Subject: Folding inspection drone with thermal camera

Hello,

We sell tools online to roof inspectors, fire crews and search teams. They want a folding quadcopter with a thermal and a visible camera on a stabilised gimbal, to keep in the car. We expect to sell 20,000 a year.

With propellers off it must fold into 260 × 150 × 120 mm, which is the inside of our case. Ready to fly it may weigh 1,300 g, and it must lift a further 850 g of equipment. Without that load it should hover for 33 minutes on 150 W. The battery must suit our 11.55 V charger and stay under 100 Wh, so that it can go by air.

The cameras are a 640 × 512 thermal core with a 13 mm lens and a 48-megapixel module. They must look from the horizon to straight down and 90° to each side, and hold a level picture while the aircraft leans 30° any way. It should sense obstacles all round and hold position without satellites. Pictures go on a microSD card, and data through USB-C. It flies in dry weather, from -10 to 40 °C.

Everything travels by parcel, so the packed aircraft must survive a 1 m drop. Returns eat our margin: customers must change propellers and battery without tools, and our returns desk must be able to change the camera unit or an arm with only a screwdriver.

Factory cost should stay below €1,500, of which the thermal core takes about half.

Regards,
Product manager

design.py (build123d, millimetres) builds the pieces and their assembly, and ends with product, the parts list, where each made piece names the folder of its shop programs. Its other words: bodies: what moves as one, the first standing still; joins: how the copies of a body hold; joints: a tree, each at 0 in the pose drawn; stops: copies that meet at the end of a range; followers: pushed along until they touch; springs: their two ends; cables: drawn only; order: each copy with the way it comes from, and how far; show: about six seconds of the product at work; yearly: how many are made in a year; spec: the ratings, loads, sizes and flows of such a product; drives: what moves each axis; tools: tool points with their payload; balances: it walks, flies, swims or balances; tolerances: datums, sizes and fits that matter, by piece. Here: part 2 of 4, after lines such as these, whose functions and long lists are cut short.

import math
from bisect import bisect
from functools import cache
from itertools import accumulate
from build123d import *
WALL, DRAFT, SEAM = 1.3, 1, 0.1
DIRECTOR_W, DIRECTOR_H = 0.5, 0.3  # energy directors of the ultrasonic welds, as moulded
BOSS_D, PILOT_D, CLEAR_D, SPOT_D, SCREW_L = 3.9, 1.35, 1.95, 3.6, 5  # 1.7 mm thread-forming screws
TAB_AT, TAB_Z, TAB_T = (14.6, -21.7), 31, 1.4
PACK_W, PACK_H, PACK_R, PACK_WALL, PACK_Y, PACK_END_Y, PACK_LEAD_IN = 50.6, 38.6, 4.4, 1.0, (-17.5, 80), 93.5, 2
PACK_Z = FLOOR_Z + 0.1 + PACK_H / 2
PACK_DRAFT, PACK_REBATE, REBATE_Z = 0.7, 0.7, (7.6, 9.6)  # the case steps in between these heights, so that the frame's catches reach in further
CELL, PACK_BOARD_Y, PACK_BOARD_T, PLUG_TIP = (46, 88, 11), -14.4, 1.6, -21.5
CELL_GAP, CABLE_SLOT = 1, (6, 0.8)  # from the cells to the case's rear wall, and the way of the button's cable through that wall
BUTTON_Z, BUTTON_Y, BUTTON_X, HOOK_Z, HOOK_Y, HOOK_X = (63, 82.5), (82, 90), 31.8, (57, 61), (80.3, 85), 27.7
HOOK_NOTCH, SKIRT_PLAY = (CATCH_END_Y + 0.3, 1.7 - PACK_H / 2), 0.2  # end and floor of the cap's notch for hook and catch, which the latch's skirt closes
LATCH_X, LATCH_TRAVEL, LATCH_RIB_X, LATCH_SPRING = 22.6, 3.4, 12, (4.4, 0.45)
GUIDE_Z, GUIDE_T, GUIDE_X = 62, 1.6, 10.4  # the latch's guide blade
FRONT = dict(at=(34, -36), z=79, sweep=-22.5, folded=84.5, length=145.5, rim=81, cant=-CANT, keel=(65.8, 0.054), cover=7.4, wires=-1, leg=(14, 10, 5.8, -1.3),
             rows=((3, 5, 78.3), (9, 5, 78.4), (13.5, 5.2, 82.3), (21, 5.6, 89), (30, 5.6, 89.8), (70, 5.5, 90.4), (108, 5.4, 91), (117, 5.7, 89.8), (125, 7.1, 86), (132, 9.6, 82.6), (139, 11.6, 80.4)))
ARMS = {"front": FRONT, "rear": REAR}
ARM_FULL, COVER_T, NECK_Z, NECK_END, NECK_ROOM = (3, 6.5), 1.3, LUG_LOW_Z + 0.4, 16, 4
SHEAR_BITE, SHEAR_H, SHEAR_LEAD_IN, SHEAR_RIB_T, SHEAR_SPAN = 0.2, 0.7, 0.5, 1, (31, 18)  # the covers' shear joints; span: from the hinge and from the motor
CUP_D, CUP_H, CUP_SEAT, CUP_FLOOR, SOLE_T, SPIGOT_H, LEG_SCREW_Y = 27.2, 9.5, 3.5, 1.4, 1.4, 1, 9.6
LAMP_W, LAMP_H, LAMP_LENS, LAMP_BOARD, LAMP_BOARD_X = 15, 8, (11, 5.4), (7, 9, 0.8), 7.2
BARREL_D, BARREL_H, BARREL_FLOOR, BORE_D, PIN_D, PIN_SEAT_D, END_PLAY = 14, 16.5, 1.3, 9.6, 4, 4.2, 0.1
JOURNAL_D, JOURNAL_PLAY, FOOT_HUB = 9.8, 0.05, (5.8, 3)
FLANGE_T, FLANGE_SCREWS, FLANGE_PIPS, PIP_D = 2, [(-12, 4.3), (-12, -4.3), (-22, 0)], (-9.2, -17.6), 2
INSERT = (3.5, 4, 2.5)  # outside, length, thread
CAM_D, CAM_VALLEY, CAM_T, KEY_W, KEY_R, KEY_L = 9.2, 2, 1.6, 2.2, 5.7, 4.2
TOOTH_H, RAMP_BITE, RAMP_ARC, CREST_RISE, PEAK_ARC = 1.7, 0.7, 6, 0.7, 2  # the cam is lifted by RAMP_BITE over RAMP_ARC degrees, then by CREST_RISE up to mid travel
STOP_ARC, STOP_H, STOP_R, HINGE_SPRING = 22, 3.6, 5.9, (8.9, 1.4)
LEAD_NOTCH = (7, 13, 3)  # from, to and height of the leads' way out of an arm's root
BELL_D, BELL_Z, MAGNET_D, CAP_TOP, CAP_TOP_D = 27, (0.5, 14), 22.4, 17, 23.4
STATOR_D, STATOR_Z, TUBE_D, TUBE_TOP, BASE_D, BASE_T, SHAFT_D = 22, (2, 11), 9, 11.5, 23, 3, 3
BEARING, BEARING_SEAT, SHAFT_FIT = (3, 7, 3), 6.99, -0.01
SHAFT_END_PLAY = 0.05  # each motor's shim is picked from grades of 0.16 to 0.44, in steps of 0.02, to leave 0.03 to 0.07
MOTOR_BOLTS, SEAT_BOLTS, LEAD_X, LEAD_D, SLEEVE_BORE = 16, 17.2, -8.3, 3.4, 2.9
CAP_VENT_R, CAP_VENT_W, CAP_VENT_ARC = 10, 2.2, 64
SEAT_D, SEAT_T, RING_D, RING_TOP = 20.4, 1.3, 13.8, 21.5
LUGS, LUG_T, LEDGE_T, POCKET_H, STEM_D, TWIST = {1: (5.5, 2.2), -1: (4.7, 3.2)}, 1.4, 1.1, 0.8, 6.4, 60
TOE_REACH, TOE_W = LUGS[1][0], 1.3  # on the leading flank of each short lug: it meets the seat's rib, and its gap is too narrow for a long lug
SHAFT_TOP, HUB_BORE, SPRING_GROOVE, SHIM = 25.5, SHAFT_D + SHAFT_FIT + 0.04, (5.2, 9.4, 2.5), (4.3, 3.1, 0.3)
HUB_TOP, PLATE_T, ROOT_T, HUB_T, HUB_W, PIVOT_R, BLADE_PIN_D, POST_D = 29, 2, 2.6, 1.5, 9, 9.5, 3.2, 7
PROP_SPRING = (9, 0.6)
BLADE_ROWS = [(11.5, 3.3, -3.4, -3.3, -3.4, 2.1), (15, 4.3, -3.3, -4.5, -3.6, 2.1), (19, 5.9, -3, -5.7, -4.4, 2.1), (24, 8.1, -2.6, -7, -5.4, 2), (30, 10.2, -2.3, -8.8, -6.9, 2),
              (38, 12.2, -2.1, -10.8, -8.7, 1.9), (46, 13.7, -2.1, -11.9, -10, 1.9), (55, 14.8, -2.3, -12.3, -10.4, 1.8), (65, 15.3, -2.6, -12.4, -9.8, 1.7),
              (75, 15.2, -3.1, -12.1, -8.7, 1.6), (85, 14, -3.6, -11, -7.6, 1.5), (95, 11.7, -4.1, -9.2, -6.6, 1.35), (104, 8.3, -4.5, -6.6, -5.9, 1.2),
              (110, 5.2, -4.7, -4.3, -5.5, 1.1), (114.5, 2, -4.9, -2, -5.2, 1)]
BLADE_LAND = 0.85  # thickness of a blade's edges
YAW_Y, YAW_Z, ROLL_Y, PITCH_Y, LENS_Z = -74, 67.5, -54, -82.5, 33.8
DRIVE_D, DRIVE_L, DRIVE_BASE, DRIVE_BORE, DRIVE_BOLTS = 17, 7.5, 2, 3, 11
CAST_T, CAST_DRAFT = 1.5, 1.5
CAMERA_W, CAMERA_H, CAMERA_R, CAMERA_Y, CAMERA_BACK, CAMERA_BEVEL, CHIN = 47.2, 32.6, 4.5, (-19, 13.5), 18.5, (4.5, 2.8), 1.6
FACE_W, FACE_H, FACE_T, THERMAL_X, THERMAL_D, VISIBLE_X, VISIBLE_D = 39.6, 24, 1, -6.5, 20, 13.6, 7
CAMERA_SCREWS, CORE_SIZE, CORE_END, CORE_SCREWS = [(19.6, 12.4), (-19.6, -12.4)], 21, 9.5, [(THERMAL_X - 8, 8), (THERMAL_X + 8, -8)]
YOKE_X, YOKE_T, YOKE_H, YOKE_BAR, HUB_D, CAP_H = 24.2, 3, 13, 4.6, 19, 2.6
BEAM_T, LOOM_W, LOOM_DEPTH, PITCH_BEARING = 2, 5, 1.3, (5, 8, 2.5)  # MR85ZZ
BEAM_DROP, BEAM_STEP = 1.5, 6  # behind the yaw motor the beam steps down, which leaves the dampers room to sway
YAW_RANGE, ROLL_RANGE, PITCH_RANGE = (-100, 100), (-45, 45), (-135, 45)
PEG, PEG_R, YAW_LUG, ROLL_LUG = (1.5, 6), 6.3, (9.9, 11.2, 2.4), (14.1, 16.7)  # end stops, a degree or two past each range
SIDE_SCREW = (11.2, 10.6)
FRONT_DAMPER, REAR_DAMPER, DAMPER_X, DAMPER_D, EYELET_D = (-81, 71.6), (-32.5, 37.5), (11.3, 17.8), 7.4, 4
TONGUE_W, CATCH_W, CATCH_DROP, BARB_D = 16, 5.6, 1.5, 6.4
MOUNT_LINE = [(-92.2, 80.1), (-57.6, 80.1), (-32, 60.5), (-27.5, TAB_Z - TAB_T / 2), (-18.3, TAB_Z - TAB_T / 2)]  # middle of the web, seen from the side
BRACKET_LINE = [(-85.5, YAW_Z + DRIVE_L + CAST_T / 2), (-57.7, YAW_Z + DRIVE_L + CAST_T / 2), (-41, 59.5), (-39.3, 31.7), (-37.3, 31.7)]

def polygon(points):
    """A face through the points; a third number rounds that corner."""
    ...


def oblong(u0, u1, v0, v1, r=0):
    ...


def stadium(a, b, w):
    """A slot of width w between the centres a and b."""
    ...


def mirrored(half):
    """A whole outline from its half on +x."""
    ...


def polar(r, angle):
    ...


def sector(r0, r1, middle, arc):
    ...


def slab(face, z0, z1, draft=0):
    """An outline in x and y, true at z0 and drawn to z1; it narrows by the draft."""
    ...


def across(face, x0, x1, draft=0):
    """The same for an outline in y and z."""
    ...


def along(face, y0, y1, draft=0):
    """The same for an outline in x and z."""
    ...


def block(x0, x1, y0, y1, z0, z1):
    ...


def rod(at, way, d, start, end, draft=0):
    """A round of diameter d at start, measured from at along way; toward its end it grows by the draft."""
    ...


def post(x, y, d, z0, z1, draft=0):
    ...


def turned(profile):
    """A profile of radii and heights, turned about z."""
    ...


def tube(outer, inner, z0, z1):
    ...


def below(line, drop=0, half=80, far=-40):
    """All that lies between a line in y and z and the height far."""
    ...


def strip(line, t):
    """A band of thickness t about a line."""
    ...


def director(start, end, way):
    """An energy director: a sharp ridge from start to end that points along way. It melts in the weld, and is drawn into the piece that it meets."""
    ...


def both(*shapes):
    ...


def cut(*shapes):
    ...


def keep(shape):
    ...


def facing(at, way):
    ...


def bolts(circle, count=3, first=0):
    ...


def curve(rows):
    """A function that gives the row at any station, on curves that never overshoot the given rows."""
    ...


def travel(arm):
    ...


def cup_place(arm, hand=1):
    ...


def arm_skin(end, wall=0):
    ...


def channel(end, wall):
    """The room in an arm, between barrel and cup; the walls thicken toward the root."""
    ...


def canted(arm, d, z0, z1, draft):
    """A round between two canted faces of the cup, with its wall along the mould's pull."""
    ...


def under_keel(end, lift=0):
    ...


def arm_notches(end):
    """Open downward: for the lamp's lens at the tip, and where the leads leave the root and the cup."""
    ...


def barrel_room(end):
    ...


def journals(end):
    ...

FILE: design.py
@cache
def arm_moulding(end):
    """A channel, open below, with the hinge's barrel at its root and the motor's cup at its tip."""
    arm, cup = ARMS[end], cup_place(ARMS[end])
    floor = -CUP_SEAT - CUP_FLOOR
    with BuildPart() as part:
        add(arm_skin(end) - under_keel(end))
        waist = arm["z"] - BARREL_H + (3.6 if end == "front" else 1.4)
        add([post(0, 0, BARREL_D, waist, arm["z"] - END_PLAY, -0.6), post(0, 0, BARREL_D, waist, arm["z"] - BARREL_H, -0.6), canted(arm, CUP_D + 0.2, -CUP_H, 1, 0.7)])
        cut(channel(end, WALL))
        cut(canted(arm, CUP_D - 2.6, -CUP_H - 0.5, floor, 0.7), cup * turned([(0, -CUP_SEAT), (BASE_D / 2 + 0.05, -CUP_SEAT), (BASE_D / 2 + 0.35, 0), (BELL_D / 2 + 0.7, 0), (BELL_D / 2 + 1.6, 9), (0, 9)]))
        spot = lambda x, y, z: tuple((cup * Pos(x, y, z)).position)[:2]
        add([post(*spot(0, s * LEG_SCREW_Y, -7), BOSS_D, arm["rim"] - 12, arm["rim"] - 2, DRAFT) & (cup * block(-20, 20, -20, 20, -CUP_H + SPIGOT_H, floor + 0.3)) for s in (1, -1)])
        through = lambda x, y, z, d: post(*spot(x, y, z), d, arm["rim"] - 12, arm["rim"] - 2)
        cut(*[through(0, s * LEG_SCREW_Y, -7, PILOT_D) for s in (1, -1)], *[through(x, y, -4.2, 2.4) for x, y in bolts(MOTOR_BOLTS)], through(0, 0, -4.2, 7.4), through(LEAD_X - 0.4, 0, -4.2, LEAD_D + 1.6))
        cut(post(0, 0, BARREL_D - 0.4, arm["z"] - END_PLAY, 99), *barrel_room(end), *arm_notches(end))
    return part.part


@cache
def left_arm(end):
    with BuildPart() as arm:
        add(arm_moulding(end))
        cut(*drilled(journals(end)))
    return arm.part


def make_front_left_arm():
    return left_arm("front")


def make_rear_left_arm():
    return left_arm("rear")


def make_front_right_arm():
    return mirror(left_arm("front"), Plane.XZ)


def make_rear_right_arm():
    return mirror(left_arm("rear"), Plane.XZ)


def arm_plan(end, inset, near, far):
    """The arm's outline between two stations, seen from below and moved in by inset."""
    row = curve(ARMS[end]["rows"])
    half = lambda s: row(s)[1] - inset * math.hypot(1, row(s + 0.5)[1] - row(s - 0.5)[1])
    stations = [near + (far - near) * k / 24 for k in range(25)]
    sides = [Edge.make_spline([Vector(s, way * half(s)) for s in stations], parameters=stations) for way in (1, -1)]
    return Face(Wire([*sides, *(Edge.make_line(sides[0] @ t, sides[1] @ t) for t in (0, 1))]))


def arm_cover(end):
    """Closes the channel. Its two ribs lead it in and are the shear joints of its ultrasonic weld: their interference melts, and is drawn into the channel's walls.
    At the root, where the leads fill the channel, energy directors carry the seam on."""
    arm, inset = ARMS[end], WALL - SHEAR_BITE
    near, far, top = SHEAR_SPAN[0], arm["length"] - SHEAR_SPAN[1], SHEAR_H + SHEAR_LEAD_IN
    with BuildPart() as cover:
        add(Solid.make_loft([Pos(0, 0, z) * arm_plan(end, i, near, far).outer_wire() for z, i in ((0, inset), (SHEAR_H, inset), (top, WALL + 0.15))], ruled=True))
        cut(slab(arm_plan(end, inset + SHEAR_RIB_T, near - 1, far + 1), -1, top + 1))
        add(slab(arm_plan(end, 0.1, arm["cover"], arm["length"] - 9), 0, -COVER_T))
        add([director((max(arm["cover"], LEAD_NOTCH[1]) + 1, s * 4, 0), (near - 1, s * 4.9, 0), (0, 0, 1)) for s in (1, -1)])
        cut(post(arm["length"] + 0.1, 0, CUP_D + 0.9, -3, 3))
    return cover.part


def make_front_arm_cover():
    return arm_cover("front")


def make_rear_arm_cover():
    return arm_cover("rear")


def leg_place(arm):
    return Pos(arm["leg"][3], 0, -CUP_H) * Rot(0, arm["leg"][2], 0)


def leg_length(arm):
    """So that the foot's edge stands on the floor."""
    place, edge = cup_place(arm) * leg_place(arm), 1.5
    upright = Plane(place).z_dir.Z
    return (place.position.Z - edge - (arm["leg"][1] / 2 - edge) * math.sqrt(1 - upright ** 2)) / upright + edge


def leg_room(arm, wall):
    top, foot, length = *arm["leg"][:2], leg_length(arm)
    return turned([(0, 3), (top / 2 - wall + 0.1, 3), (foot / 2 - wall, wall - length, 1.5 - wall * 0.7), (0, wall - length)])


def leg_screw_holes(arm):
    return [leg_place(arm).inverse() * h for s in (1, -1) for h in (post(0, s * LEG_SCREW_Y, SPOT_D - 0.2, -CUP_H - 0.1, -CUP_H - 2, 6), post(0, s * LEG_SCREW_Y, CLEAR_D - 0.1, -CUP_H + 1.2, -CUP_H - 0.5, 6))]


def leg(end):
    """A hollow leg under a slanting sole that closes the cup."""
    arm, r = ARMS[end], CUP_D / 2
    sole = leg_place(arm).inverse() * Pos(0, 0, -CUP_H)
    with BuildPart() as part:
        add(leg_room(arm, 0) & (sole * block(-30, 30, -30, 30, -0.5, -99)))
        add(sole * turned([(0, -SOLE_T), (r - 0.9, -SOLE_T), (r - 0.1, -0.6), (r, 0), (r - 1.75, 0), (r - 1.9, SPIGOT_H), (0, SPIGOT_H)]))
        cut(leg_room(arm, WALL), *leg_screw_holes(arm))
    return part.part


def make_front_leg():
    return leg("front")


def make_rear_leg():
    return leg("rear")


LAMP_Z = LAMP_H / 2 - CUP_H - 0.9


def lamp_window(gap=0):
    return across(oblong(-LAMP_LENS[0] / 2 - gap, LAMP_LENS[0] / 2 + gap, LAMP_Z - LAMP_LENS[1] / 2 - gap, LAMP_Z + LAMP_LENS[1] / 2 + gap, 1.8), 10, 18)


def make_lamp_bezel():
    with BuildPart() as bezel:
        add(across(oblong(-LAMP_W / 2, LAMP_W / 2, LAMP_Z - LAMP_H / 2, LAMP_Z + LAMP_H / 2, 2.8), 10, 17, 0.6))
        keep(tube(CUP_D + 3.2, CUP_D + 0.3, -15, 0))
        cut(lamp_window(0.05))
    return bezel.part


def make_lamp_lens():
    with BuildPart() as lens:
        add(lamp_window() & tube(CUP_D + 3.8, CUP_D + 0.4, -15, 0))
        add(across(oblong(-4.6, 4.6, LAMP_Z - LAMP_LENS[1] / 2 + 0.2, -CUP_SEAT - CUP_FLOOR - 0.2, 0.8), 10, 17) & lamp_window(-0.1) & tube(CUP_D + 2, CUP_D - 2.4, -15, 0))
    return lens.part


# ---------------------------------------------------------------- hinge cartridge
CAM_LIFT, CREST_ARC = RAMP_BITE + CREST_RISE, travel(FRONT) / 2 - RAMP_ARC
CAM_REST, CAM_H = CAM_VALLEY + TOOTH_H - CAM_LIFT + 0.01, TOOTH_H + CAM_T


def teeth(d, root, tip):
    """Two teeth on the x axis, with steep helical ramps up to a shallow peaked crest."""
    ramp = TOOTH_H - CREST_RISE / 2
    rings = ((root, CREST_ARC + 2 * ramp * RAMP_ARC / RAMP_BITE), (root + math.copysign(ramp, tip - root), CREST_ARC), (tip, PEAK_ARC))
    tooth = Solid.make_loft([Pos(0, 0, z) * sector(1.5, d / 2 + 0.5, 0, arc).outer_wire() for z, arc in rings], ruled=True)
    return [tooth.rotate(Axis.Z, a) & post(0, 0, d, root - math.copysign(1, tip - root), tip + math.copysign(1, tip - root)) for a in (0, 180)]


HINGE_SPRING_L = BARREL_H - BARREL_FLOOR - CAM_REST - CAM_H
WASHER, CLIP_T = (9, 4.3, 0.8), 0.6
PIN_GROOVE = BARREL_H + WASHER[2]
HINGE_PIN_PROFILE = [(0, FLANGE_T), (2.8, FLANGE_T), (3, FLANGE_T - 0.2), (3, FLANGE_T - 0.8), (PIN_SEAT_D / 2, FLANGE_T - 0.8), (PIN_SEAT_D / 2, -CAM_VALLEY), (PIN_D / 2, -CAM_VALLEY - 0.4),
                     (PIN_D / 2, -PIN_GROOVE), (1.6, -PIN_GROOVE), (1.6, -PIN_GROOVE - 0.65), (PIN_D / 2, -PIN_GROOVE - 0.65), (PIN_D / 2, -PIN_GROOVE - 1.2), (PIN_D / 2 - 0.3, -PIN_GROOVE - 1.5), (0, -PIN_GROOVE - 1.5)]
HINGE_BASE_HOLES = [dict(at=(0, 0, FLANGE_T), along=(0, 0, -1), d=3.9, ream=PIN_SEAT_D - 0.03, depth=8)]


def drilled(holes):
    """The holes of a jig, at their finished size."""
    shapes = []
    for h in holes:
        way, tip = Vector(h["along"]), h["d"] * 0.3
        profile = [(0, -0.6), (h["d"] / 2, -0.6), (h["d"] / 2, h["depth"]), (0, h["depth"] + tip)]
        if "ream" in h:
            profile = [(0, -0.6), (h["ream"] / 2, -0.6), (h["ream"] / 2, h["depth"]), (0, h["depth"] + tip)]
        if "tap" in h:
            profile = [(0, -0.6), (h["tap"] / 2, -0.6), (h["tap"] / 2, h["tap_depth"]), (h["d"] / 2, h["tap_depth"]), *profile[2:]]
        if "countersink" in h:
            profile = [(0, -0.6), (h["countersink"] / 2, -0.6), (h["countersink"] / 2, 0), (h["d"] / 2, (h["countersink"] - h["d"]) / 2), *profile[2:]]
        shapes.append(facing(h["at"], way) * turned(profile))
    return shapes


@cache
def hinge_base_blank():
    """The flange has three screws in a triangle against prying, and is clocked by two pips of the frame."""
    (x, y), _, (heel, _) = FLANGE_SCREWS
    outline = [(0, 5.5), (x - 2, y + 3.3, 4), (heel - 3, 3, 2.4)]
    boss = (JOURNAL_D - JOURNAL_PLAY) / 2
    with BuildPart() as base:
        add([post(0, 0, BARREL_D - 0.4, 0, FLANGE_T), slab(polygon(outline + [(u, -v, *r) for u, v, *r in outline[::-1]]), 0, FLANGE_T)])
        add([turned([(0, 0), (boss, 0), (boss, 0.15 - CAM_VALLEY), (boss - 0.15, -CAM_VALLEY), (0, -CAM_VALLEY)]), *teeth(CAM_D + 0.15, -CAM_VALLEY, -CAM_VALLEY - TOOTH_H)])
        add([slab(sector(STOP_R, BARREL_D / 2 - 0.2, a, STOP_ARC), 0, -STOP_H) for a in (0, 180)])
        cut(post(0, 0, 6.2, FLANGE_T - 0.8, 3), post(0, 0, 3.6, -6, 3), *[post(u, v, INSERT[2] + 0.2, -1, 3) for u, v in FLANGE_SCREWS], *[post(u, 0, PIP_D + 0.15, -1, 3) for u in FLANGE_PIPS])
    return base.part


def make_hinge_base():
    with BuildPart() as base:
        add(hinge_base_blank())
        cut(*drilled(HINGE_BASE_HOLES))
    return base.part


def make_hinge_cam():
    with BuildPart() as cam:
        add([post(0, 0, CAM_D, -TOOTH_H, -CAM_H), *teeth(CAM_D - 0.2, -TOOTH_H, 0)])
        add(block(-KEY_W / 2, KEY_W / 2, -KEY_R, KEY_R, -TOOTH_H, -TOOTH_H - KEY_L) - block(-KEY_W, KEY_W, -CAM_D / 2 - 0.1, CAM_D / 2 + 0.1, -CAM_H, -9))
        cut(post(0, 0, PIN_D + 0.1, 1, -5))
    return cam.part


def make_hinge_pin():
    with BuildPart() as pin:
        add(turned(HINGE_PIN_PROFILE))
    return pin.part


def coil(size, length):
    """The room that a fitted coil spring takes."""
    with BuildPart() as spring:
        add(tube(size[0], size[0] - 2 * size[1], 0, length))
    return spring.part


def make_hinge_spring():
    return coil(HINGE_SPRING, HINGE_SPRING_L)


# ---------------------------------------------------------------- rotor motor
BASE_Z = -CUP_SEAT
CAP_SPIGOT_D, CAP_BORE, BASE_BORE, LEAD_IN = BELL_D - 2, SHAFT_D + SHAFT_FIT - 0.02, 5.8, 0.2
BASE_OUTSIDE = [(BASE_D / 2 - 0.3, BASE_Z), (BASE_D / 2, BASE_Z + 0.3), (BASE_D / 2, BASE_Z + BASE_T), (TUBE_D / 2 + 0.7, BASE_Z + BASE_T), (TUBE_D / 2 + 0.7, STATOR_Z[0]),
                (TUBE_D / 2 - 0.015, STATOR_Z[0]), (TUBE_D / 2 - 0.015, TUBE_TOP - 0.3), (TUBE_D / 2 - 0.3, TUBE_TOP)]
BASE_INSIDE = [(BEARING[1] / 2 + LEAD_IN, TUBE_TOP), (BEARING_SEAT / 2, TUBE_TOP - 0.3), (BEARING_SEAT / 2, TUBE_TOP - BEARING[2]), (BASE_BORE / 2, TUBE_TOP - BEARING[2]),
               (BASE_BORE / 2, BASE_Z + BEARING[2]), (BEARING_SEAT / 2, BASE_Z + BEARING[2]), (BEARING_SEAT / 2, BASE_Z + 0.3), (BEARING[1] / 2 + LEAD_IN, BASE_Z)]
BASE_HOLES = [*[dict(at=(x, y, BASE_Z), along=(0, 0, 1), d=1.6, tap=2, tap_depth=BASE_T + 0.9, depth=BASE_T + 1.6) for x, y in bolts(MOTOR_BOLTS)],
              dict(at=(LEAD_X, 0, BASE_Z), along=(0, 0, 1), d=LEAD_D, depth=BASE_T + 0.3)]
CAP_PROFILE = [(CAP_BORE / 2, TUBE_TOP), (2.1, TUBE_TOP), (2.1, TUBE_TOP + 0.6), (3.6, BELL_Z[1] - 1), (CAP_SPIGOT_D / 2 - 0.3, BELL_Z[1] - 1), (CAP_SPIGOT_D / 2, BELL_Z[1] - 0.7), (CAP_SPIGOT_D / 2, BELL_Z[1]),
               (BELL_D / 2, BELL_Z[1]), (BELL_D / 2, BELL_Z[1] + 0.8), (CAP_TOP_D / 2, CAP_TOP), (CAP_BORE / 2, CAP_TOP)]
SHIM_Z = BASE_Z - SHAFT_END_PLAY - SHIM[2]  # under lift the shim bears on the inner ring only
SHAFT_GROOVE = SHIM_Z + 0.05  # the clip lies on the groove's lower flank
SHAFT_R = (SHAFT_D + SHAFT_FIT) / 2
SHAFT_PROFILE = [(0, SHAFT_TOP), (SHAFT_R - 0.3, SHAFT_TOP), (SHAFT_R, SHAFT_TOP - 0.3), (SHAFT_R, SHAFT_GROOVE), (1.15, SHAFT_GROOVE), (1.15, SHAFT_GROOVE - 0.65),
                 (SHAFT_R, SHAFT_GROOVE - 0.65), (SHAFT_R, SHAFT_GROOVE - 1.3), (SHAFT_R - 0.3, SHAFT_GROOVE - 1.6), (0, SHAFT_GROOVE - 1.6)]


def make_motor_base():
    with BuildPart() as base:
        add(turned(BASE_OUTSIDE + BASE_INSIDE))
        cut(*drilled(BASE_HOLES))
    return base.part


def make_motor_cap():
    """Three vents between three spokes, into which the propeller's seat is screwed, and a groove for its spring."""
    with BuildPart() as cap:
        add(turned(CAP_PROFILE))
        with BuildSketch(Plane.XY.offset(TUBE_TOP)):
            for k in range(3):
                with BuildLine(mode=Mode.PRIVATE) as path:
                    CenterArc((0, 0), CAP_VENT_R, 60 + 120 * k - CAP_VENT_ARC / 2, CAP_VENT_ARC)
                SlotArc(path.edge(), CAP_VENT_W)
        extrude(amount=8, mode=Mode.SUBTRACT)
        cut(*[post(x, y, 1.6, TUBE_TOP, CAP_TOP + 1) for x, y in bolts(SEAT_BOLTS)], tube(SPRING_GROOVE[1], SPRING_GROOVE[0], CAP_TOP - SPRING_GROOVE[2], CAP_TOP + 1))
    return cap.part


def make_motor_shaft():
    with BuildPart() as shaft:
        add(turned(SHAFT_PROFILE))
    return shaft.part


def make_stator():
    """Twelve wound teeth"""
    with BuildPart() as stator:
        add(tube(TUBE_D + 3, TUBE_D, *STATOR_Z))
        tooth = [slab(sector(STATOR_D / 2 - 0.7, STATOR_D / 2, 0, 23), *STATOR_Z), block(5.5, STATOR_D / 2 - 0.4, -0.8, 0.8, *STATOR_Z),
                 across(oblong(-1.6, 1.6, STATOR_Z[0] - 1.3, STATOR_Z[1] + 1.3, 1.2), 6.4, STATOR_D / 2 - 0.9)]
        add([s.rotate(Axis.Z, 15 + 30 * k) for k in range(12) for s in tooth])
    return stator.part


def make_magnet_ring():
    """The bell: a steel ring with fourteen magnets."""
    with BuildPart() as ring:
        add(tube(BELL_D, CAP_SPIGOT_D + 0.04, *BELL_Z))
        cut(tube(BELL_D + 1, BELL_D - 0.3, BELL_Z[1] - 2.3, BELL_Z[1] - 2))
        add([slab(sector(MAGNET_D / 2, CAP_SPIGOT_D / 2 + 0.1, k * 360 / 14, 20), STATOR_Z[0] - 0.5, STATOR_Z[1] + 0.5) for k in range(14)])
    return ring.part


# ---------------------------------------------------------------- propeller
LUG_TOP = RING_TOP - LEDGE_T
LEDGE_Z, LUG_Z = LUG_TOP - POCKET_H, LUG_TOP - LUG_T
ROOT_Z = HUB_TOP - PLATE_T - 0.05 - ROOT_T
HUB_Z = ROOT_Z - 0.05 - HUB_T
PROP_SPRING_Z = CAP_TOP - SPRING_GROOVE[2]
PROP_SPRING_L = LUG_Z - PROP_SPRING_Z
SEAT_ROOM_D, LUG_ANGLES = 11.4, (90, 210, 330)
# A shoulder rivet: the shoulder stands on the hub and keeps the blade's play, and the hollow tail is rolled over under it.
BLADE_PIN_HEAD, BLADE_PIN_TAIL, BLADE_PIN_ROLL, BLADE_PIN_SOCKET = (4.6, 0.8), (2.5, 1.5, 0.6), (3.9, 0.3), (1.5, 0.5)
HEAD_SEAT = HUB_TOP - BLADE_PIN_HEAD[1] - 0.1
BLADE_PIN_PROFILE = [(0, HUB_TOP - 0.1), (BLADE_PIN_HEAD[0] / 2, HUB_TOP - 0.1), (BLADE_PIN_HEAD[0] / 2, HEAD_SEAT), (BLADE_PIN_D / 2, HEAD_SEAT), (BLADE_PIN_D / 2, HUB_Z + HUB_T),
                     (BLADE_PIN_TAIL[0] / 2, HUB_Z + HUB_T), (BLADE_PIN_TAIL[0] / 2, HUB_Z)]


def lugs(spin, z0, z1, play=0, turn=0):
    reach, width = LUGS[spin]
    tab = lambda r, w: block(0, 9, width / 2 - w - play, width / 2 + play, z0, z1) & post(0, 0, 2 * (r + play), z0 - 1, z1 + 1)
    lug = tab(reach, width) if spin > 0 else tab(reach, width) + tab(TOE_REACH, TOE_W)
    return [lug.rotate(Axis.Z, a + turn) for a in LUG_ANGLES]

def seat(spin):
    """Bayonet: the hub is pressed down 1 mm, its lugs go in at the gaps and turn under the ledge up to the ribs, and the spring lifts them into pockets
    whose square walls drive and brake them. The spring is wider than the ledge's hole, and stays in."""
    width = LUGS[spin][1]
    rib = slab(polygon([(4.65, 0), (6.1, 0), (6.1, -spin * 1.2), (4.4, -spin * 1.2)]), LEDGE_Z + 0.1, CAP_TOP + 0.6).translate((0, -spin * (width / 2 + 0.06)))
    with BuildPart() as part:
        add([post(0, 0, SEAT_D, CAP_TOP, CAP_TOP + SEAT_T), post(0, 0, RING_D, CAP_TOP + SEAT_T, RING_TOP, -DRAFT)])
        cut(post(0, 0, SEAT_ROOM_D, LEDGE_Z, CAP_TOP - 1, DRAFT), post(0, 0, STEM_D + 0.4, CAP_TOP, RING_TOP + 1), *[post(x, y, 1.8, CAP_TOP - 1, RING_TOP) for x, y in bolts(SEAT_BOLTS)])
        add([rib.rotate(Axis.Z, a) for a in LUG_ANGLES])
        cut(*lugs(spin, LEDGE_Z - 0.05, LUG_TOP, 0.05), *lugs(spin, LEDGE_Z - 0.05, RING_TOP + 1, 0.15, spin * TWIST))
    return part.part


def make_seat_ccw():
    return seat(1)


def make_seat_cw():
    return seat(-1)


def hub_outline(inset=0):
    return stadium((-PIVOT_R, 0), (PIVOT_R, 0), HUB_W - 2 * inset)


HUB_HOLES = [dict(at=(0, 0, LUG_Z), along=(0, 0, 1), d=SHAFT_D - 0.1, ream=HUB_BORE, depth=HUB_TOP - LUG_Z)]


def hub_moulding(spin):
    with BuildPart() as part:
        add([slab(hub_outline(), HUB_Z, HUB_Z + HUB_T), post(0, 0, POST_D, HUB_Z, HUB_TOP - PLATE_T), post(0, 0, STEM_D, HUB_Z, LUG_Z), *lugs(spin, LUG_Z, LUG_TOP)])
        cut(post(0, 0, SHAFT_D - 0.2, 15, 30), post(0, 0, SHAFT_D + 0.8, LUG_Z, LUG_Z + 0.6, -45), *[post(s * PIVOT_R, 0, BLADE_PIN_TAIL[0] + 0.05, 20, 30) for s in (1, -1)])
    return part.part


def hub(spin):
    """Its reamed bore slides on the motor's shaft, which centres it and holds it square."""
    with BuildPart() as part:
        add(hub_moulding(spin))
        cut(*drilled(HUB_HOLES))
    return part.part


def make_hub_ccw():
    return hub(1)


def make_hub_cw():
    return hub(-1)


def make_hub_plate():
    with BuildPart() as plate:
        add(slab(hub_outline(), HUB_TOP - PLATE_T, HUB_TOP))
        fillet(plate.edges().group_by(Axis.Z)[-1], 0.6)
        cut(slab(hub_outline(1.2), HUB_TOP - 0.2, 30))
        for s in (1, -1):
            cut(post(s * PIVOT_R, 0, BLADE_PIN_D + 0.05, 20, 30), post(s * PIVOT_R, 0, BLADE_PIN_HEAD[0] + 0.3, HEAD_SEAT, 30))
    return plate.part


def camber(row, u):
    """The point of a blade's mean line at the share u of its chord, and half the thickness there."""
    r, y0, z0, y1, z1, thick = row
    bow = min(0.04 * (y0 - y1), 0.04 * (r - BLADE_ROWS[0][0]))
    swell = math.sin(math.pi * u ** 0.7) ** 0.8 if 0 < u < 1 else 0
    return Vector(r - PIVOT_R, y0 + (y1 - y0) * u, HUB_TOP + z0 + (z1 - z0) * u + 4 * bow * u * (1 - u)), Vector(0, 0, (BLADE_LAND + (thick - BLADE_LAND) * swell) / 2)


def blade_stations():
    row = curve(BLADE_ROWS)
    return [row(BLADE_ROWS[0][0] + (BLADE_ROWS[-1][0] - BLADE_ROWS[0][0]) * k / 25) for k in range(26)]


CHORD_SHARES = (0, 0.06, 0.16, 0.3, 0.5, 0.7, 0.87, 1)


@cache
def make_blade_ccw():
    sections = []
    for row in blade_stations():
        line = [camber(row, u) for u in CHORD_SHARES]
        faces = [Edge.make_spline([p + h * s for p, h in line], parameters=list(CHORD_SHARES)) for s in (1, -1)]
        sections.append(Wire([faces[0], Edge.make_line(faces[0] @ 1, faces[1] @ 1), faces[1], Edge.make_line(faces[1] @ 0, faces[0] @ 0)]))
    with BuildPart() as blade:
        add(Solid.make_loft(sections))
        add(post(0, 0, HUB_W - 0.6, ROOT_Z, ROOT_Z + ROOT_T))
        cut(post(0, 0, BLADE_PIN_D + 0.12, 20, 30))
    return blade.part


def make_blade_cw():
    return mirror(make_blade_ccw(), Plane.XZ)


def blade_pin_socket():
    flats, depth = BLADE_PIN_SOCKET
    return slab(polygon([polar(flats / math.sqrt(3), 60 * k) for k in range(6)]), HUB_TOP, BLADE_PIN_PROFILE[0][1] - depth)


def make_blade_pin():
    (_, bore, depth), (d, h) = BLADE_PIN_TAIL, BLADE_PIN_ROLL
    with BuildPart() as pin:
        add(turned([*BLADE_PIN_PROFILE, (d / 2, HUB_Z), (d / 2, HUB_Z - h), (bore / 2, HUB_Z - h), (bore / 2, HUB_Z + depth), (0, HUB_Z + depth)]))
        cut(blade_pin_socket())
    return pin.part


def make_propeller_spring():
    return coil(PROP_SPRING, PROP_SPRING_L)


# ---------------------------------------------------------------- gimbal
def jig(points, way, d, depth, **more):
    return [dict(at=p, along=way, d=d, depth=depth, **more) for p in points]


def ear(x, y, z_root, z_eye, way):
    """A drafted plate that stands or hangs from z_root and ends round an eyelet; x is its middle."""
    tip = z_eye + way * 4
    lean = abs(z_eye - z_root) * 0.03
    side = across(polygon([(y - 4 - lean, z_root), (y + 4 + lean, z_root), (y + 4, tip, 3.8), (y - 4, tip, 3.8)]), x - 3, x + 3)
    root = 0.6 + abs(tip - z_root) * math.tan(math.radians(DRAFT))
    return side & along(polygon([(x - root, z_root), (x + root, z_root), (x + 0.6, tip + way * 0.1), (x - 0.6, tip + way * 0.1)]), y - 9, y + 9)


EAR_X = (DAMPER_X[0] - 0.7, DAMPER_X[1] + 0.7)
MOUNT_HOLES = [h for s in (1, -1) for x, eye in zip(EAR_X, (REAR_DAMPER, FRONT_DAMPER)) for h in jig([(s * (x + 0.8), *eye)], (-s, 0, 0), EYELET_D, 2)]
BRACKET_HOLES = [h for s in (1, -1) for x, eye in zip(EAR_X, (FRONT_DAMPER, REAR_DAMPER)) for h in jig([(s * (x + 0.8), *eye)], (-s, 0, 0), EYELET_D, 2)]
BRACKET_HOLES += jig([(x, YAW_Y + y, BRACKET_LINE[0][1] + CAST_T / 2) for x, y in bolts(DRIVE_BOLTS, 3, -90)], (0, 0, -1), 1.8, 2)
MOUNT_HOLES += jig([(s * TAB_AT[0], TAB_AT[1], TAB_Z - TAB_T) for s in (1, -1)], (0, 0, 1), 2, 2)


def mount_flanks():
    """What is taken from the sides of the mount's web, with draft."""
    half, low = EAR_X[0] + 1.3, MOUNT_LINE[-1][1]
    return both(along(polygon([(half, 82), (half + 0.7, low - 2), (30, low - 2), (30, 82)]), FRONT_DAMPER[0] + 10, -26.5))


def mount_arch():
    """Between the mount's two legs; the flat cable passes here."""
    return along(polygon(mirrored([(8.6, 25), (8, 47, 2)])), -36, -10)


@cache
def mount_casting():
    """Lies along the roof and the back of the bay: a tongue in front, two tabs behind, four ears for the dampers."""
    front, half, (x, y) = FRONT_DAMPER[0], EAR_X[0] + 1.3, TAB_AT
    plan = mirrored([(TONGUE_W / 2, MOUNT_LINE[0][0], 1), (TONGUE_W / 2, front - 4.4), (EAR_X[1] + 0.9, front - 4.4), (EAR_X[1] + 0.9, front + 4.4), (half, front + 10), (half + 1, front + 12), (half + 1, -26.5),
                     (x + 3.1, -26), (x + 3.1, y + 3.1, 2.9), (x - 3.1, y + 3.1, 2.9), (x - 3.1, -23.5), (7, -25.5)])
    with BuildPart() as mount:
        add(across(strip(MOUNT_LINE, TAB_T), -30, 30))
        keep(slab(polygon(plan), 10, 90))
        cut(*mount_flanks(), mount_arch())
        add(both(ear(EAR_X[1], front, MOUNT_LINE[0][1], FRONT_DAMPER[1], -1), ear(EAR_X[0], REAR_DAMPER[0], 68, REAR_DAMPER[1], -1) & below(MOUNT_LINE)))
    return mount.part


def make_gimbal_mount():
    with BuildPart() as mount:
        add(mount_casting())
        cut(*drilled(MOUNT_HOLES))
    return mount.part


@cache
def bracket_casting():
    """Hangs in the dampers and holds the yaw motor. Its tongue is the catch against dropping out, and its front ears are the yaw stops."""
    front, (rear, _), foot = FRONT_DAMPER[0], REAR_DAMPER, BRACKET_LINE[-1][1]
    plan = mirrored([(EAR_X[0] + 0.8, BRACKET_LINE[0][0]), (EAR_X[0] + 0.8, YAW_Y + 4), (7.5, YAW_Y + 14), (7.5, -30)])
    cross = mirrored([(7.5, BRACKET_LINE[-2][0] - 0.7), (EAR_X[1] + 0.9, BRACKET_LINE[-2][0] - 0.2, 1), (EAR_X[1] + 0.9, rear + 4.3), (EAR_X[1] - 0.9, rear + 4.3), (EAR_X[1] - 0.9, BRACKET_LINE[-1][0])])
    with BuildPart() as bracket:
        add(across(strip(BRACKET_LINE, CAST_T), -30, 30))
        keep(slab(polygon(plan), 10, 90))
        add(slab(oblong(-CATCH_W / 2, CATCH_W / 2, MOUNT_LINE[0][0], YAW_Y, 1), YAW_Z + DRIVE_L, YAW_Z + DRIVE_L + CAST_T))
        add(slab(polygon(cross), foot - CAST_T / 2, foot + CAST_T / 2))
        add(both(ear(EAR_X[0], front, BRACKET_LINE[0][1] + CAST_T / 2, FRONT_DAMPER[1], -1), ear(EAR_X[1], rear, foot, REAR_DAMPER[1], 1)))
        cut(post(0, YAW_Y, LEAD_D, 60, 80))
    return bracket.part


def make_gimbal_bracket():
    with BuildPart() as bracket:
        add(bracket_casting())
        cut(*drilled(BRACKET_HOLES))
    return bracket.part


def make_damper():
    half, neck, r = (DAMPER_X[1] - DAMPER_X[0]) / 2, 1.5, DAMPER_D / 2
    side = [(2.4, 0.35), (r, 1, 0.5), (r, half, 0.8), (EYELET_D / 2, half), (EYELET_D / 2, half + neck), (BARB_D / 2, half + neck), (BARB_D / 2, half + neck + 0.4), (1.6, half + neck + 1.3), (0, half + neck + 1.3)]
    with BuildPart() as damper:
        add(turned([(p[0], -p[1], *p[2:]) for p in side[::-1]] + side))
    return damper.part


ROLL_BACK = ROLL_Y + DRIVE_L + CAST_T
BEAM_Z = YAW_Z - BEAM_T
LOOM_Z, SUNK_HEAD = BEAM_Z - BEAM_DROP - 1.9, 3  # the loom's hole through the upright; head of a countersunk M1.6
YAW_ARM_HOLES = jig([(x, YAW_Y + y, BEAM_Z) for x, y in bolts(DRIVE_BOLTS, 3, -90)], (0, 0, 1), 1.8, BEAM_T + 0.4, countersink=SUNK_HEAD + 0.1)
YAW_ARM_HOLES += jig([(x, ROLL_BACK, LENS_Z + z) for x, z in bolts(DRIVE_BOLTS, 3, -90)], (0, -1, 0), 1.8, 2) + jig([(0, ROLL_BACK, LENS_Z)], (0, -1, 0), LEAD_D, 2)
YAW_ARM_HOLES += jig([(0, ROLL_Y + 4.2, LOOM_Z)], (0, -1, 0), LEAD_D, 4.8)


def beam_step(depth):
    """The two corners of the beam's step, on a line that lies depth under its top."""
    y, z = YAW_Y + BEAM_STEP - 0.7 * depth, YAW_Z - depth
    return [(y, z), (y + BEAM_DROP, z - BEAM_DROP)]


YAW_ARM_SIDE = [(ROLL_Y + 1.1, LENS_Z), (ROLL_Y + 5.2, LENS_Z), (ROLL_Y + 4, YAW_Z - BEAM_DROP, 3.5), *beam_step(0)[::-1], (YAW_Y - 12, YAW_Z), (YAW_Y - 12, BEAM_Z), *beam_step(BEAM_T),
                (ROLL_Y + 0.3, BEAM_Z - BEAM_DROP, 1)]
GROOVE_ROOF = [(YAW_Y - 12, BEAM_Z + 0.9), *beam_step(BEAM_T - 0.9), (ROLL_Y + 1, BEAM_Z + 0.9 - BEAM_DROP)]


def roll_bore():
    return rod((0, ROLL_Y, LENS_Z), (0, 1, 0), DRIVE_D + 0.5, DRIVE_L, -1, 2)


def yaw_arm_plan():
    return slab(stadium((0, YAW_Y), (0, -30), DRIVE_D + 1.2), LENS_Z, YAW_Z + 1, DRAFT)


@cache
def yaw_arm_casting():
    with BuildPart() as arm:
        add(across(polygon(YAW_ARM_SIDE), -12, 12))
        keep(yaw_arm_plan())
        add(rod((0, 0, LENS_Z), (0, 1, 0), HUB_D + 1.4, ROLL_Y + 0.6, ROLL_BACK - 0.6))
        add(rod((0, 0, LENS_Z), (0, 1, 0), HUB_D - 1.9, ROLL_Y + 5, ROLL_BACK))
        add(slab(oblong(-1, 1, YAW_Y + YAW_LUG[0], YAW_Y + YAW_LUG[1]), YAW_Z + YAW_LUG[2], YAW_Z - BEAM_DROP, -DRAFT))
        cut(slab(stadium((0, YAW_Y), (0, ROLL_Y - 2.4), LOOM_W), BEAM_Z - BEAM_DROP - 1.2, YAW_Z) & below(GROOVE_ROOF))  # the loom lies in this groove
        cut(block(-3.5, 3.5, ROLL_BACK - CAST_T - 0.1, ROLL_BACK + 1, LENS_Z + 6.4, LENS_Z + 12))  # and passes flat under the cap's rim here
        cut(roll_bore(), post(0, YAW_Y, LEAD_D, 60, 72), across(polygon([(ROLL_Y + 1.44, LENS_Z - 12), (ROLL_Y + 0.76, LENS_Z + 12), (ROLL_Y - 2, LENS_Z + 12), (ROLL_Y - 2, LENS_Z - 12)]), -12, 12))
    return arm.part


def make_yaw_arm():
    with BuildPart() as arm:
        add(yaw_arm_casting())
        cut(*drilled(YAW_ARM_HOLES))
    return arm.part


# The yoke and the camera are built about the crossing of the roll and pitch axes.
YOKE_BACK, YOKE_OUT = ROLL_Y - PITCH_Y, YOKE_X + YOKE_T
YOKE_FRONT = YOKE_BACK - YOKE_BAR
YOKE_SEAT, YOKE_LEAD_Y = YOKE_OUT - 0.6, 6
YOKE_HOLES = jig([(x, YOKE_FRONT, z) for x, z in bolts(DRIVE_BOLTS, 3, -90)], (0, 1, 0), 1.8, YOKE_BAR + 0.5) + jig([(0, YOKE_FRONT, 0)], (0, 1, 0), LEAD_D, YOKE_BAR + 0.5)
YOKE_HOLES += jig([(YOKE_OUT, y, z) for y, z in bolts(DRIVE_BOLTS, 3, 180)], (-1, 0, 0), 1.8, YOKE_T + 0.5)
YOKE_HOLES += jig([(-YOKE_OUT, YOKE_LEAD_Y, 0)], (1, 0, 0), LEAD_D, YOKE_T + 0.5)
YOKE_HOLES += jig([(-YOKE_OUT, 0, 0)], (1, 0, 0), 5.8, YOKE_T + 0.5, ream=6)
PEG_AT = polar(PEG_R, 180 + sum(PITCH_RANGE) / 2)  # in y and z; the middle of its slot points forward


def yoke_pocket():
    """Takes the heads of the roll motor's screws."""
    return rod((0, YOKE_BACK - CAST_T, 0), (0, -1, 0), DRIVE_BOLTS + 3.6, 0, 6, 3)


def loom_groove():
    """Along the inside of the bar and the right arm, clear of the camera."""
    x, y = -YOKE_X - LOOM_DEPTH, YOKE_FRONT + LOOM_DEPTH
    return slab(polygon([(0, -14), (0, y), (x + 4.3, y, 1), (x, y - 3, 1), (x, -14)]), -LOOM_W / 2, LOOM_W / 2)


def peg_slot():
    arc, w = PITCH_RANGE[1] - PITCH_RANGE[0], PEG[0] + 0.3
    ends = [rod((0, *polar(PEG_R, 180 + s * arc / 2)), (-1, 0, 0), w, YOKE_X - 0.3, 40) for s in (1, -1)]
    return across(sector(PEG_R - w / 2, PEG_R + w / 2, 180, arc), 0.3 - YOKE_X, -40).fuse(*ends)


@cache
def yoke_casting():
    plan = mirrored([(YOKE_OUT, 0), (YOKE_OUT, YOKE_BACK - 4, 3), (YOKE_OUT - 6, YOKE_BACK, 3)])
    room = mirrored([(YOKE_X + 0.1, -12), (YOKE_X + 0.1, YOKE_FRONT - 2.4, 1), (YOKE_X - 3.5, YOKE_FRONT, 1)])
    with BuildPart() as yoke:
        for way in (1, -1):
            add(slab(polygon(plan), 0, way * YOKE_H / 2, CAST_DRAFT) - slab(polygon(room), 0, way * YOKE_H, -DRAFT))
        land = along(polygon([(YOKE_X + 0.16, -10), (YOKE_X, -2.8), (YOKE_X, 2.8), (YOKE_X + 0.16, 10), (40, 10), (40, -10)]), -12, 12)
        add(both(rod((0, 0, 0), (1, 0, 0), HUB_D, YOKE_X - 1, YOKE_SEAT) & land, rod((0, 0, 0), (1, 0, 0), HUB_D - 1.9, YOKE_X + 1, YOKE_OUT)))
        add(rod((0, 0, 0), (0, 1, 0), DRIVE_D + 0.6, YOKE_FRONT, YOKE_BACK))
        add(both(block(*ROLL_LUG, YOKE_BACK - 0.5, YOKE_BACK + 3.5, -1, 1)))  # roll stops, against the yaw arm's upright
        cut(loom_groove(), peg_slot())
        cut(yoke_pocket(), *both(rod((0, 0, 0), (1, 0, 0), HUB_D + 0.4, YOKE_SEAT, 40) - rod((0, 0, 0), (1, 0, 0), HUB_D - 1.9, 0, 50)))
    return yoke.part


def make_yoke():
    """The fork that carries the camera. It leads no flux: the gimbal's motors close theirs in their own steel rings."""
    with BuildPart() as yoke:
        add(yoke_casting())
        cut(*drilled(YOKE_HOLES))
    return yoke.part


GIMBAL_CAP_PROFILE = [(HUB_D / 2 - 0.9, -0.6), (HUB_D / 2, -0.6), (HUB_D / 2, CAP_H - 0.6), (HUB_D / 2 - 0.6, CAP_H), (0, CAP_H), (0, CAP_H - 0.7), (HUB_D / 2 - 0.9, CAP_H - 0.7)]
PIN_HEAD, PIN_STEP, PIN_R = 0.5, YOKE_OUT - CAMERA_W / 2 + 0.25, PITCH_BEARING[0] / 2 - 0.01  # slides into its bearing with 0.02 of play
PIN_END = PIN_STEP + PITCH_BEARING[2] + 0.3
PIN_SLEEVE_L, UPRIGHT_SLEEVE_L = PIN_HEAD + PIN_END + 1.25, 4.2  # each stands proud of both edges that the loom passes
PITCH_PIN_PROFILE = [(LEAD_D / 2, -PIN_HEAD), (3.6, -PIN_HEAD), (3.6, 0), (2.985, 0), (2.985, PIN_STEP), (PIN_R, PIN_STEP), (PIN_R, PIN_END - 0.3), (PIN_R - 0.2, PIN_END), (LEAD_D / 2, PIN_END)]


def make_gimbal_cap():
    with BuildPart() as cap:
        add(turned(GIMBAL_CAP_PROFILE))
    return cap.part


def make_pitch_pin():
    """Hollow, for the camera's leads"""
    with BuildPart() as pin:
        add(turned(PITCH_PIN_PROFILE))
    return pin.part


def camera_ring(y, inset, chin=0):
    return Plane.XZ.offset(-y) * oblong(inset - CAMERA_W / 2, CAMERA_W / 2 - inset, inset - CAMERA_H / 2 - chin, CAMERA_H / 2 - inset, max(CAMERA_R - inset * 0.6, 1)).outer_wire()


def camera_body(*rings):
    return Solid.make_loft([camera_ring(*r) for r in rings], ruled=True)


FRONT_WALL_Y = CAMERA_Y[0] + 2.1
BEARING_X = CAMERA_W / 2 - 0.25
HOUSING_HOLES = jig([(CAMERA_W / 2, 0, 0)], (-1, 0, 0), DRIVE_D - 0.3, 5.2, ream=DRIVE_D + 0.04) + jig([(-CAMERA_W / 2, 0, 0)], (1, 0, 0), PITCH_BEARING[1] - 0.2, 4.8, ream=PITCH_BEARING[1] - 0.01)
HOUSING_HOLES += jig([(-CAMERA_W / 2, *PEG_AT)], (1, 0, 0), PEG[0] - 0.1, 4.8, ream=PEG[0] - 0.01) + jig([(-CAMERA_W / 2 + 0.05, *SIDE_SCREW)], (1, 0, 0), 1.8, 1.6, countersink=SUNK_HEAD + 0.1)
HOUSING_HOLES += jig([(x, CAMERA_Y[1], z) for x, z in CAMERA_SCREWS], (0, -1, 0), 1.25, 5.8, tap=1.6, tap_depth=4.3)
BACK_TAB_X = WALL + 0.05 - CAMERA_W / 2
BACK_HOLES = jig([(x, CAMERA_Y[1], z) for x, z in CAMERA_SCREWS], (0, 1, 0), 1.8, 2) + jig([(BACK_TAB_X, *SIDE_SCREW)], (1, 0, 0), 1.25, 4.2, tap=1.6, tap_depth=3.5)


@cache
def camera_room(wall):
    return camera_body((CAMERA_Y[1] + 1, wall - 0.02, CHIN), (CAMERA_Y[0] + CAMERA_BEVEL[0] + 0.5, wall + 0.55, CHIN - 0.3), (FRONT_WALL_Y - (WALL - wall), wall + 1.7))


@cache
def housing_casting():
    face, bevel = CAMERA_Y[0], CAMERA_BEVEL
    with BuildPart() as housing:
        add(camera_body((CAMERA_Y[1], 0, CHIN), (face + bevel[0], 0.45, CHIN), (face, bevel[1], 0.4)))
        cut(camera_room(WALL))
        pads = [along(oblong(19.4, 30, -10.5, 13, 1), face, 10.5, DRAFT), along(oblong(-30, -19.4, -7.5, 7.5, 1), face, 6, DRAFT),
                *[along(oblong(x - 2, 30, z - 2, 30, 2), CAMERA_Y[1], face, -0.7).rotate(Axis.Y, a) for x, z in CAMERA_SCREWS[:1] for a in (0, 180)]]
        add([camera_room(WALL / 2) & p for p in pads])
        cut(along(oblong(-FACE_W / 2 - 0.05, FACE_W / 2 + 0.05, -FACE_H / 2 - 0.05, FACE_H / 2 + 0.05, 2.2), face - 1, face + FACE_T - 0.1))
        cut(rod((THERMAL_X, 0, 0), (0, 1, 0), THERMAL_D - 0.9, face, face + 3), rod((VISIBLE_X, 0, 0), (0, 1, 0), VISIBLE_D + 0.1, face, face + 3))
    return housing.part


def make_camera_housing():
    with BuildPart() as housing:
        add(housing_casting())
        cut(*drilled(HOUSING_HOLES))
    return housing.part


@cache
def back_room(wall):
    return camera_body((CAMERA_Y[1] - 1, wall - 0.06, CHIN), (CAMERA_Y[1] + 1.4 - wall * 0.4, wall + 0.08), (CAMERA_BACK - wall, 3.2 + wall * 0.5))


def back_spots():
    return [rod((x, 0, z), (0, 1, 0), 3.5, CAMERA_Y[1] + 1.4, CAMERA_BACK + 1, 3) for x, z in CAMERA_SCREWS]


@cache
def back_casting():
    with BuildPart() as back:
        add(camera_body((CAMERA_Y[1], 0, CHIN), (CAMERA_Y[1] + 0.6, 0.02, CHIN), (CAMERA_Y[1] + 1.4, 0.05, 0.8), (CAMERA_BACK, 3.2)))
        cut(back_room(WALL))
        add([back_room(WALL / 2) & rod((x, 0, z), (0, 1, 0), 5.8, CAMERA_Y[1], CAMERA_BACK, 3) for x, z in CAMERA_SCREWS])
        cut(*back_spots())
        y, z = SIDE_SCREW
        add([block(BACK_TAB_X, BACK_TAB_X + 2.6, y - 1.9, CAMERA_Y[1], z - 1.9, z + 1.9), back_room(WALL / 2) & block(-30, BACK_TAB_X + 2.6, CAMERA_Y[1], CAMERA_BACK, z - 1.9, z + 1.9)])
    return back.part


def make_camera_back():
    with BuildPart() as back:
        add(back_casting())
        cut(*drilled(BACK_HOLES))
    return back.part


def make_camera_face():
    y = CAMERA_Y[0] - 0.1
    with BuildPart() as plate:
        add(along(oblong(-FACE_W / 2, FACE_W / 2, -FACE_H / 2, FACE_H / 2, 2.2), y, y + FACE_T))
        cut(*[block(1.2 - FACE_W / 2, FACE_W / 2 - 1.2, y - 1, y + 0.1, z - 0.3, z + 0.3) for z in [1.3 * k for k in range(-8, 9)]])
        cut(rod((THERMAL_X, 0, 0), (0, 1, 0), THERMAL_D, y - 1, y + 2), rod((VISIBLE_X, 0, 0), (0, 1, 0), VISIBLE_D + 0.2, y - 1, y + 2))
    return plate.part


def make_thermal_core():
    with BuildPart() as core:
        add(along(oblong(-CORE_SIZE / 2, CORE_SIZE / 2, -CORE_SIZE / 2, CORE_SIZE / 2, 1.5), FRONT_WALL_Y, CORE_END - 1.5))
        add([rod((0, 0, 0), (0, 1, 0), THERMAL_D - 1, CAMERA_Y[0] + 0.6, FRONT_WALL_Y), *[rod((x - THERMAL_X, 0, z), (0, 1, 0), 3.6, CORE_END - 2, CORE_END) for x, z in CORE_SCREWS]])
        cut(facing((0, CAMERA_Y[0], 0), (0, 1, 0)) * turned([(0, 0), (8.6, 0), (8.6, 1.5), (7.6, 1.7), (7.6, 2.7), (6.5, 3), (6.5, 5), (0, 5)]))
        cut(*[rod((x - THERMAL_X, 0, z), (0, 1, 0), 1.6, CORE_END, CORE_END - 4) for x, z in CORE_SCREWS])
    return core.part


def make_thermal_lens():
    with BuildPart() as lens:
        with BuildSketch(Plane.XZ):
            with BuildLine():
                Polyline((6.45, 0.6), (6.45, 0), (0, 0), (0, 2))
                ThreePointArc((0, 2), (3.3, 1.65), (6.45, 0.6))
            make_face()
        revolve(axis=Axis.Z)
    return lens.part


def make_visible_camera():
    with BuildPart() as camera:
        add([along(oblong(-4.5, 4.5, -4.5, 4.5, 0.5), FRONT_WALL_Y, FRONT_WALL_Y + 7), rod((0, 0, 0), (0, 1, 0), VISIBLE_D, CAMERA_Y[0] + 0.2, FRONT_WALL_Y)])
        cut(rod((0, 0, 0), (0, 1, 0), 5, CAMERA_Y[0], CAMERA_Y[0] + 0.8, -40))
    return camera.part


def make_gimbal_stator():
    """Base with angle sensor, winding and bearings of a gimbal motor"""
    with BuildPart() as stator:
        add(turned([(DRIVE_BORE / 2, 0), (DRIVE_D / 2 - 0.3, 0), (DRIVE_D / 2 - 0.3, DRIVE_BASE), (6.8, DRIVE_BASE), (6.8, DRIVE_L - 3), (2.05, DRIVE_L - 3), (2.05, 0.6), (DRIVE_BORE / 2, 0.6)]))
        cut(*[post(x, y, 1.6, 0, 3.2) for x, y in bolts(DRIVE_BOLTS)])
    return stator.part


def make_gimbal_rotor():
    """Bell, magnets and hollow shaft"""
    with BuildPart() as rotor:
        add(turned([(DRIVE_BORE / 2, 0.65), (2, 0.65), (2, DRIVE_L - 2.95), (3, DRIVE_L - 2.95), (3, DRIVE_L - 2.8), (7, DRIVE_L - 2.8), (7, DRIVE_BASE + 0.3), (DRIVE_D / 2, DRIVE_BASE + 0.3),
                    (DRIVE_D / 2, DRIVE_L - 0.3), (DRIVE_D / 2 - 0.3, DRIVE_L), (DRIVE_BORE / 2, DRIVE_L)]))
        cut(*[post(x, y, 1.6, DRIVE_L - 3, DRIVE_L) for x, y in bolts(DRIVE_BOLTS)])
    return rotor.part


# ---------------------------------------------------------------- battery
def plug_notch():
    return along(polygon([(-10.3, -1), (10.3, -1), (10.1, 3.1), (-10.1, 3.1)]), PACK_Y[0] - 1, PACK_Y[0] + 2)


def cable_notch():
    half, depth = [v / 2 for v in CABLE_SLOT]
    return along(polygon(mirrored([(half + 0.1, -1), (half, depth)])), PACK_Y[1] - PACK_WALL - CELL_GAP, PACK_Y[1])


def pack_section(inset):
    return oblong(inset - PACK_W / 2, PACK_W / 2 - inset, inset - PACK_H / 2, PACK_H / 2 - inset, PACK_R - inset)


def pack_lead_in(wall=0):
    """What the chamfers take off the pack's nose."""
    y, c = PACK_Y[0], PACK_LEAD_IN + wall * math.sqrt(2)
    wedge = lambda edge: [(y - 1, edge - c - 1), (y + c + 1, edge + 1), (y - 1, edge + 1)]
    return [across(polygon(wedge(PACK_H / 2)), -30, 30), *both(slab(polygon([(x, v) for v, x in wedge(PACK_W / 2)]), -2, 30))]


def board_ribs():
    """Slots for the side edges of the battery's board, which take the push on its plug."""
    near, far, top = PACK_BOARD_Y - 0.05, PACK_BOARD_Y + PACK_BOARD_T + 0.05, PACK_H / 2
    return [pack_inside(PACK_WALL / 2) & rib for rib in both(*[slab(oblong(21.9, 30, a, b), top, 0, 0.5) for a, b in ((near - 1.1, near), (far, far + 1.1))])]


def half_pack(wall, foot, end):
    """Half of the case from the height foot up, or with wall the room in it. It is drafted at the station end, and cut square at the cap."""
    flank = lambda z, step=0: (PACK_W / 2 - wall - step - z * math.tan(math.radians(PACK_DRAFT)), z)
    (low, high), top = [z - wall / 5 for z in REBATE_Z], PACK_H / 2 - wall
    section = polygon(mirrored([flank(foot), flank(low), flank(high, PACK_REBATE), (*flank(top, PACK_REBATE), PACK_R - PACK_REBATE - wall)]))
    front = slab(oblong(-PACK_W, PACK_W, PACK_Y[0] + wall, end), foot, PACK_H, PACK_DRAFT)
    return (along(section, PACK_Y[0] - 1, PACK_Y[1]) & front).cut(*pack_lead_in(wall))


def make_battery_shell():
    """Upper and lower half alike. Their rear wall shuts the cells off from the cap, takes its weld and stops the latches.
    Each has the energy director on one side, where it meets the other's plain rim"""
    x, y, rear, corner = (PACK_W - PACK_WALL) / 2, PACK_Y[0] + PACK_WALL / 2, PACK_Y[1] - PACK_WALL / 2, PACK_LEAD_IN + 0.2
    with BuildPart() as shell:
        add(half_pack(0, 0, PACK_END_Y))
        cut(pack_inside(PACK_WALL), plug_notch(), cable_notch())
        add(board_ribs())
        add([director((x, y + corner, 0), (x, rear, 0), (0, 0, -1)), director((10.8, y, 0), (x - corner, y, 0), (0, 0, -1)),
             director((CABLE_SLOT[0] / 2 + 1, rear, 0), (x - DIRECTOR_W, rear, 0), (0, 0, -1))])
    return shell.part


def pack_inside(wall):
    return half_pack(wall, -0.5, PACK_Y[1] - wall)


def latch_notches():
    """For the button, and for the hook with the frame's catch behind it."""
    return both(across(oblong(PACK_Y[1] - 3, BUTTON_Y[1] + 0.2, BUTTON_Z[0] - 0.2 - PACK_Z, BUTTON_Z[1] + 0.2 - PACK_Z, 1), 23, 30),
                across(oblong(PACK_Y[1] - 3, *HOOK_NOTCH, HOOK_Z[1] + 0.2 - PACK_Z), 21.5, 30))


def cap_room(wall):
    return along(pack_section(wall), PACK_Y[1] - 0.5, PACK_END_Y - wall, 0.6)


LATCH_SPRING_AT = (sum(BUTTON_Y) / 2, sum(BUTTON_Z) / 2 - PACK_Z)
LATCH_SPRING_L = LATCH_X - LATCH_RIB_X


def make_battery_cap():
    with BuildPart() as cap:
        add(along(pack_section(0), PACK_Y[1], PACK_END_Y, 0.6))
        fillet(cap.edges().group_by(Axis.Y)[-1], 1.5)
        cut(cap_room(WALL), *latch_notches(), rod((0, 0, 0), (0, 1, 0), 9.1, PACK_END_Y - 3, PACK_END_Y + 1))
        add(both(along(oblong(LATCH_RIB_X - 1.2, LATCH_RIB_X + 0.07, -5.5, 8), PACK_END_Y - 1, PACK_Y[1] + 2, 0.6)))
        z, gap = GUIDE_Z - PACK_Z, GUIDE_T / 2 + 0.03
        add(both(*[along(oblong(GUIDE_X - LATCH_TRAVEL, LATCH_X - LATCH_TRAVEL - 0.2, z + a, z + b), PACK_END_Y - 1, PACK_Y[1] + 2, 0.5) for a, b in ((gap, gap + 1.1), (-gap - 1.1, -gap))]))  # the blades' guides
        x, z = PACK_W / 2 - PACK_R - 0.4, (PACK_H - PACK_WALL) / 2
        add([director((-x, PACK_Y[1], s * z), (x, PACK_Y[1], s * z), (0, -1, 0)) for s in (1, -1)])
    return cap.part
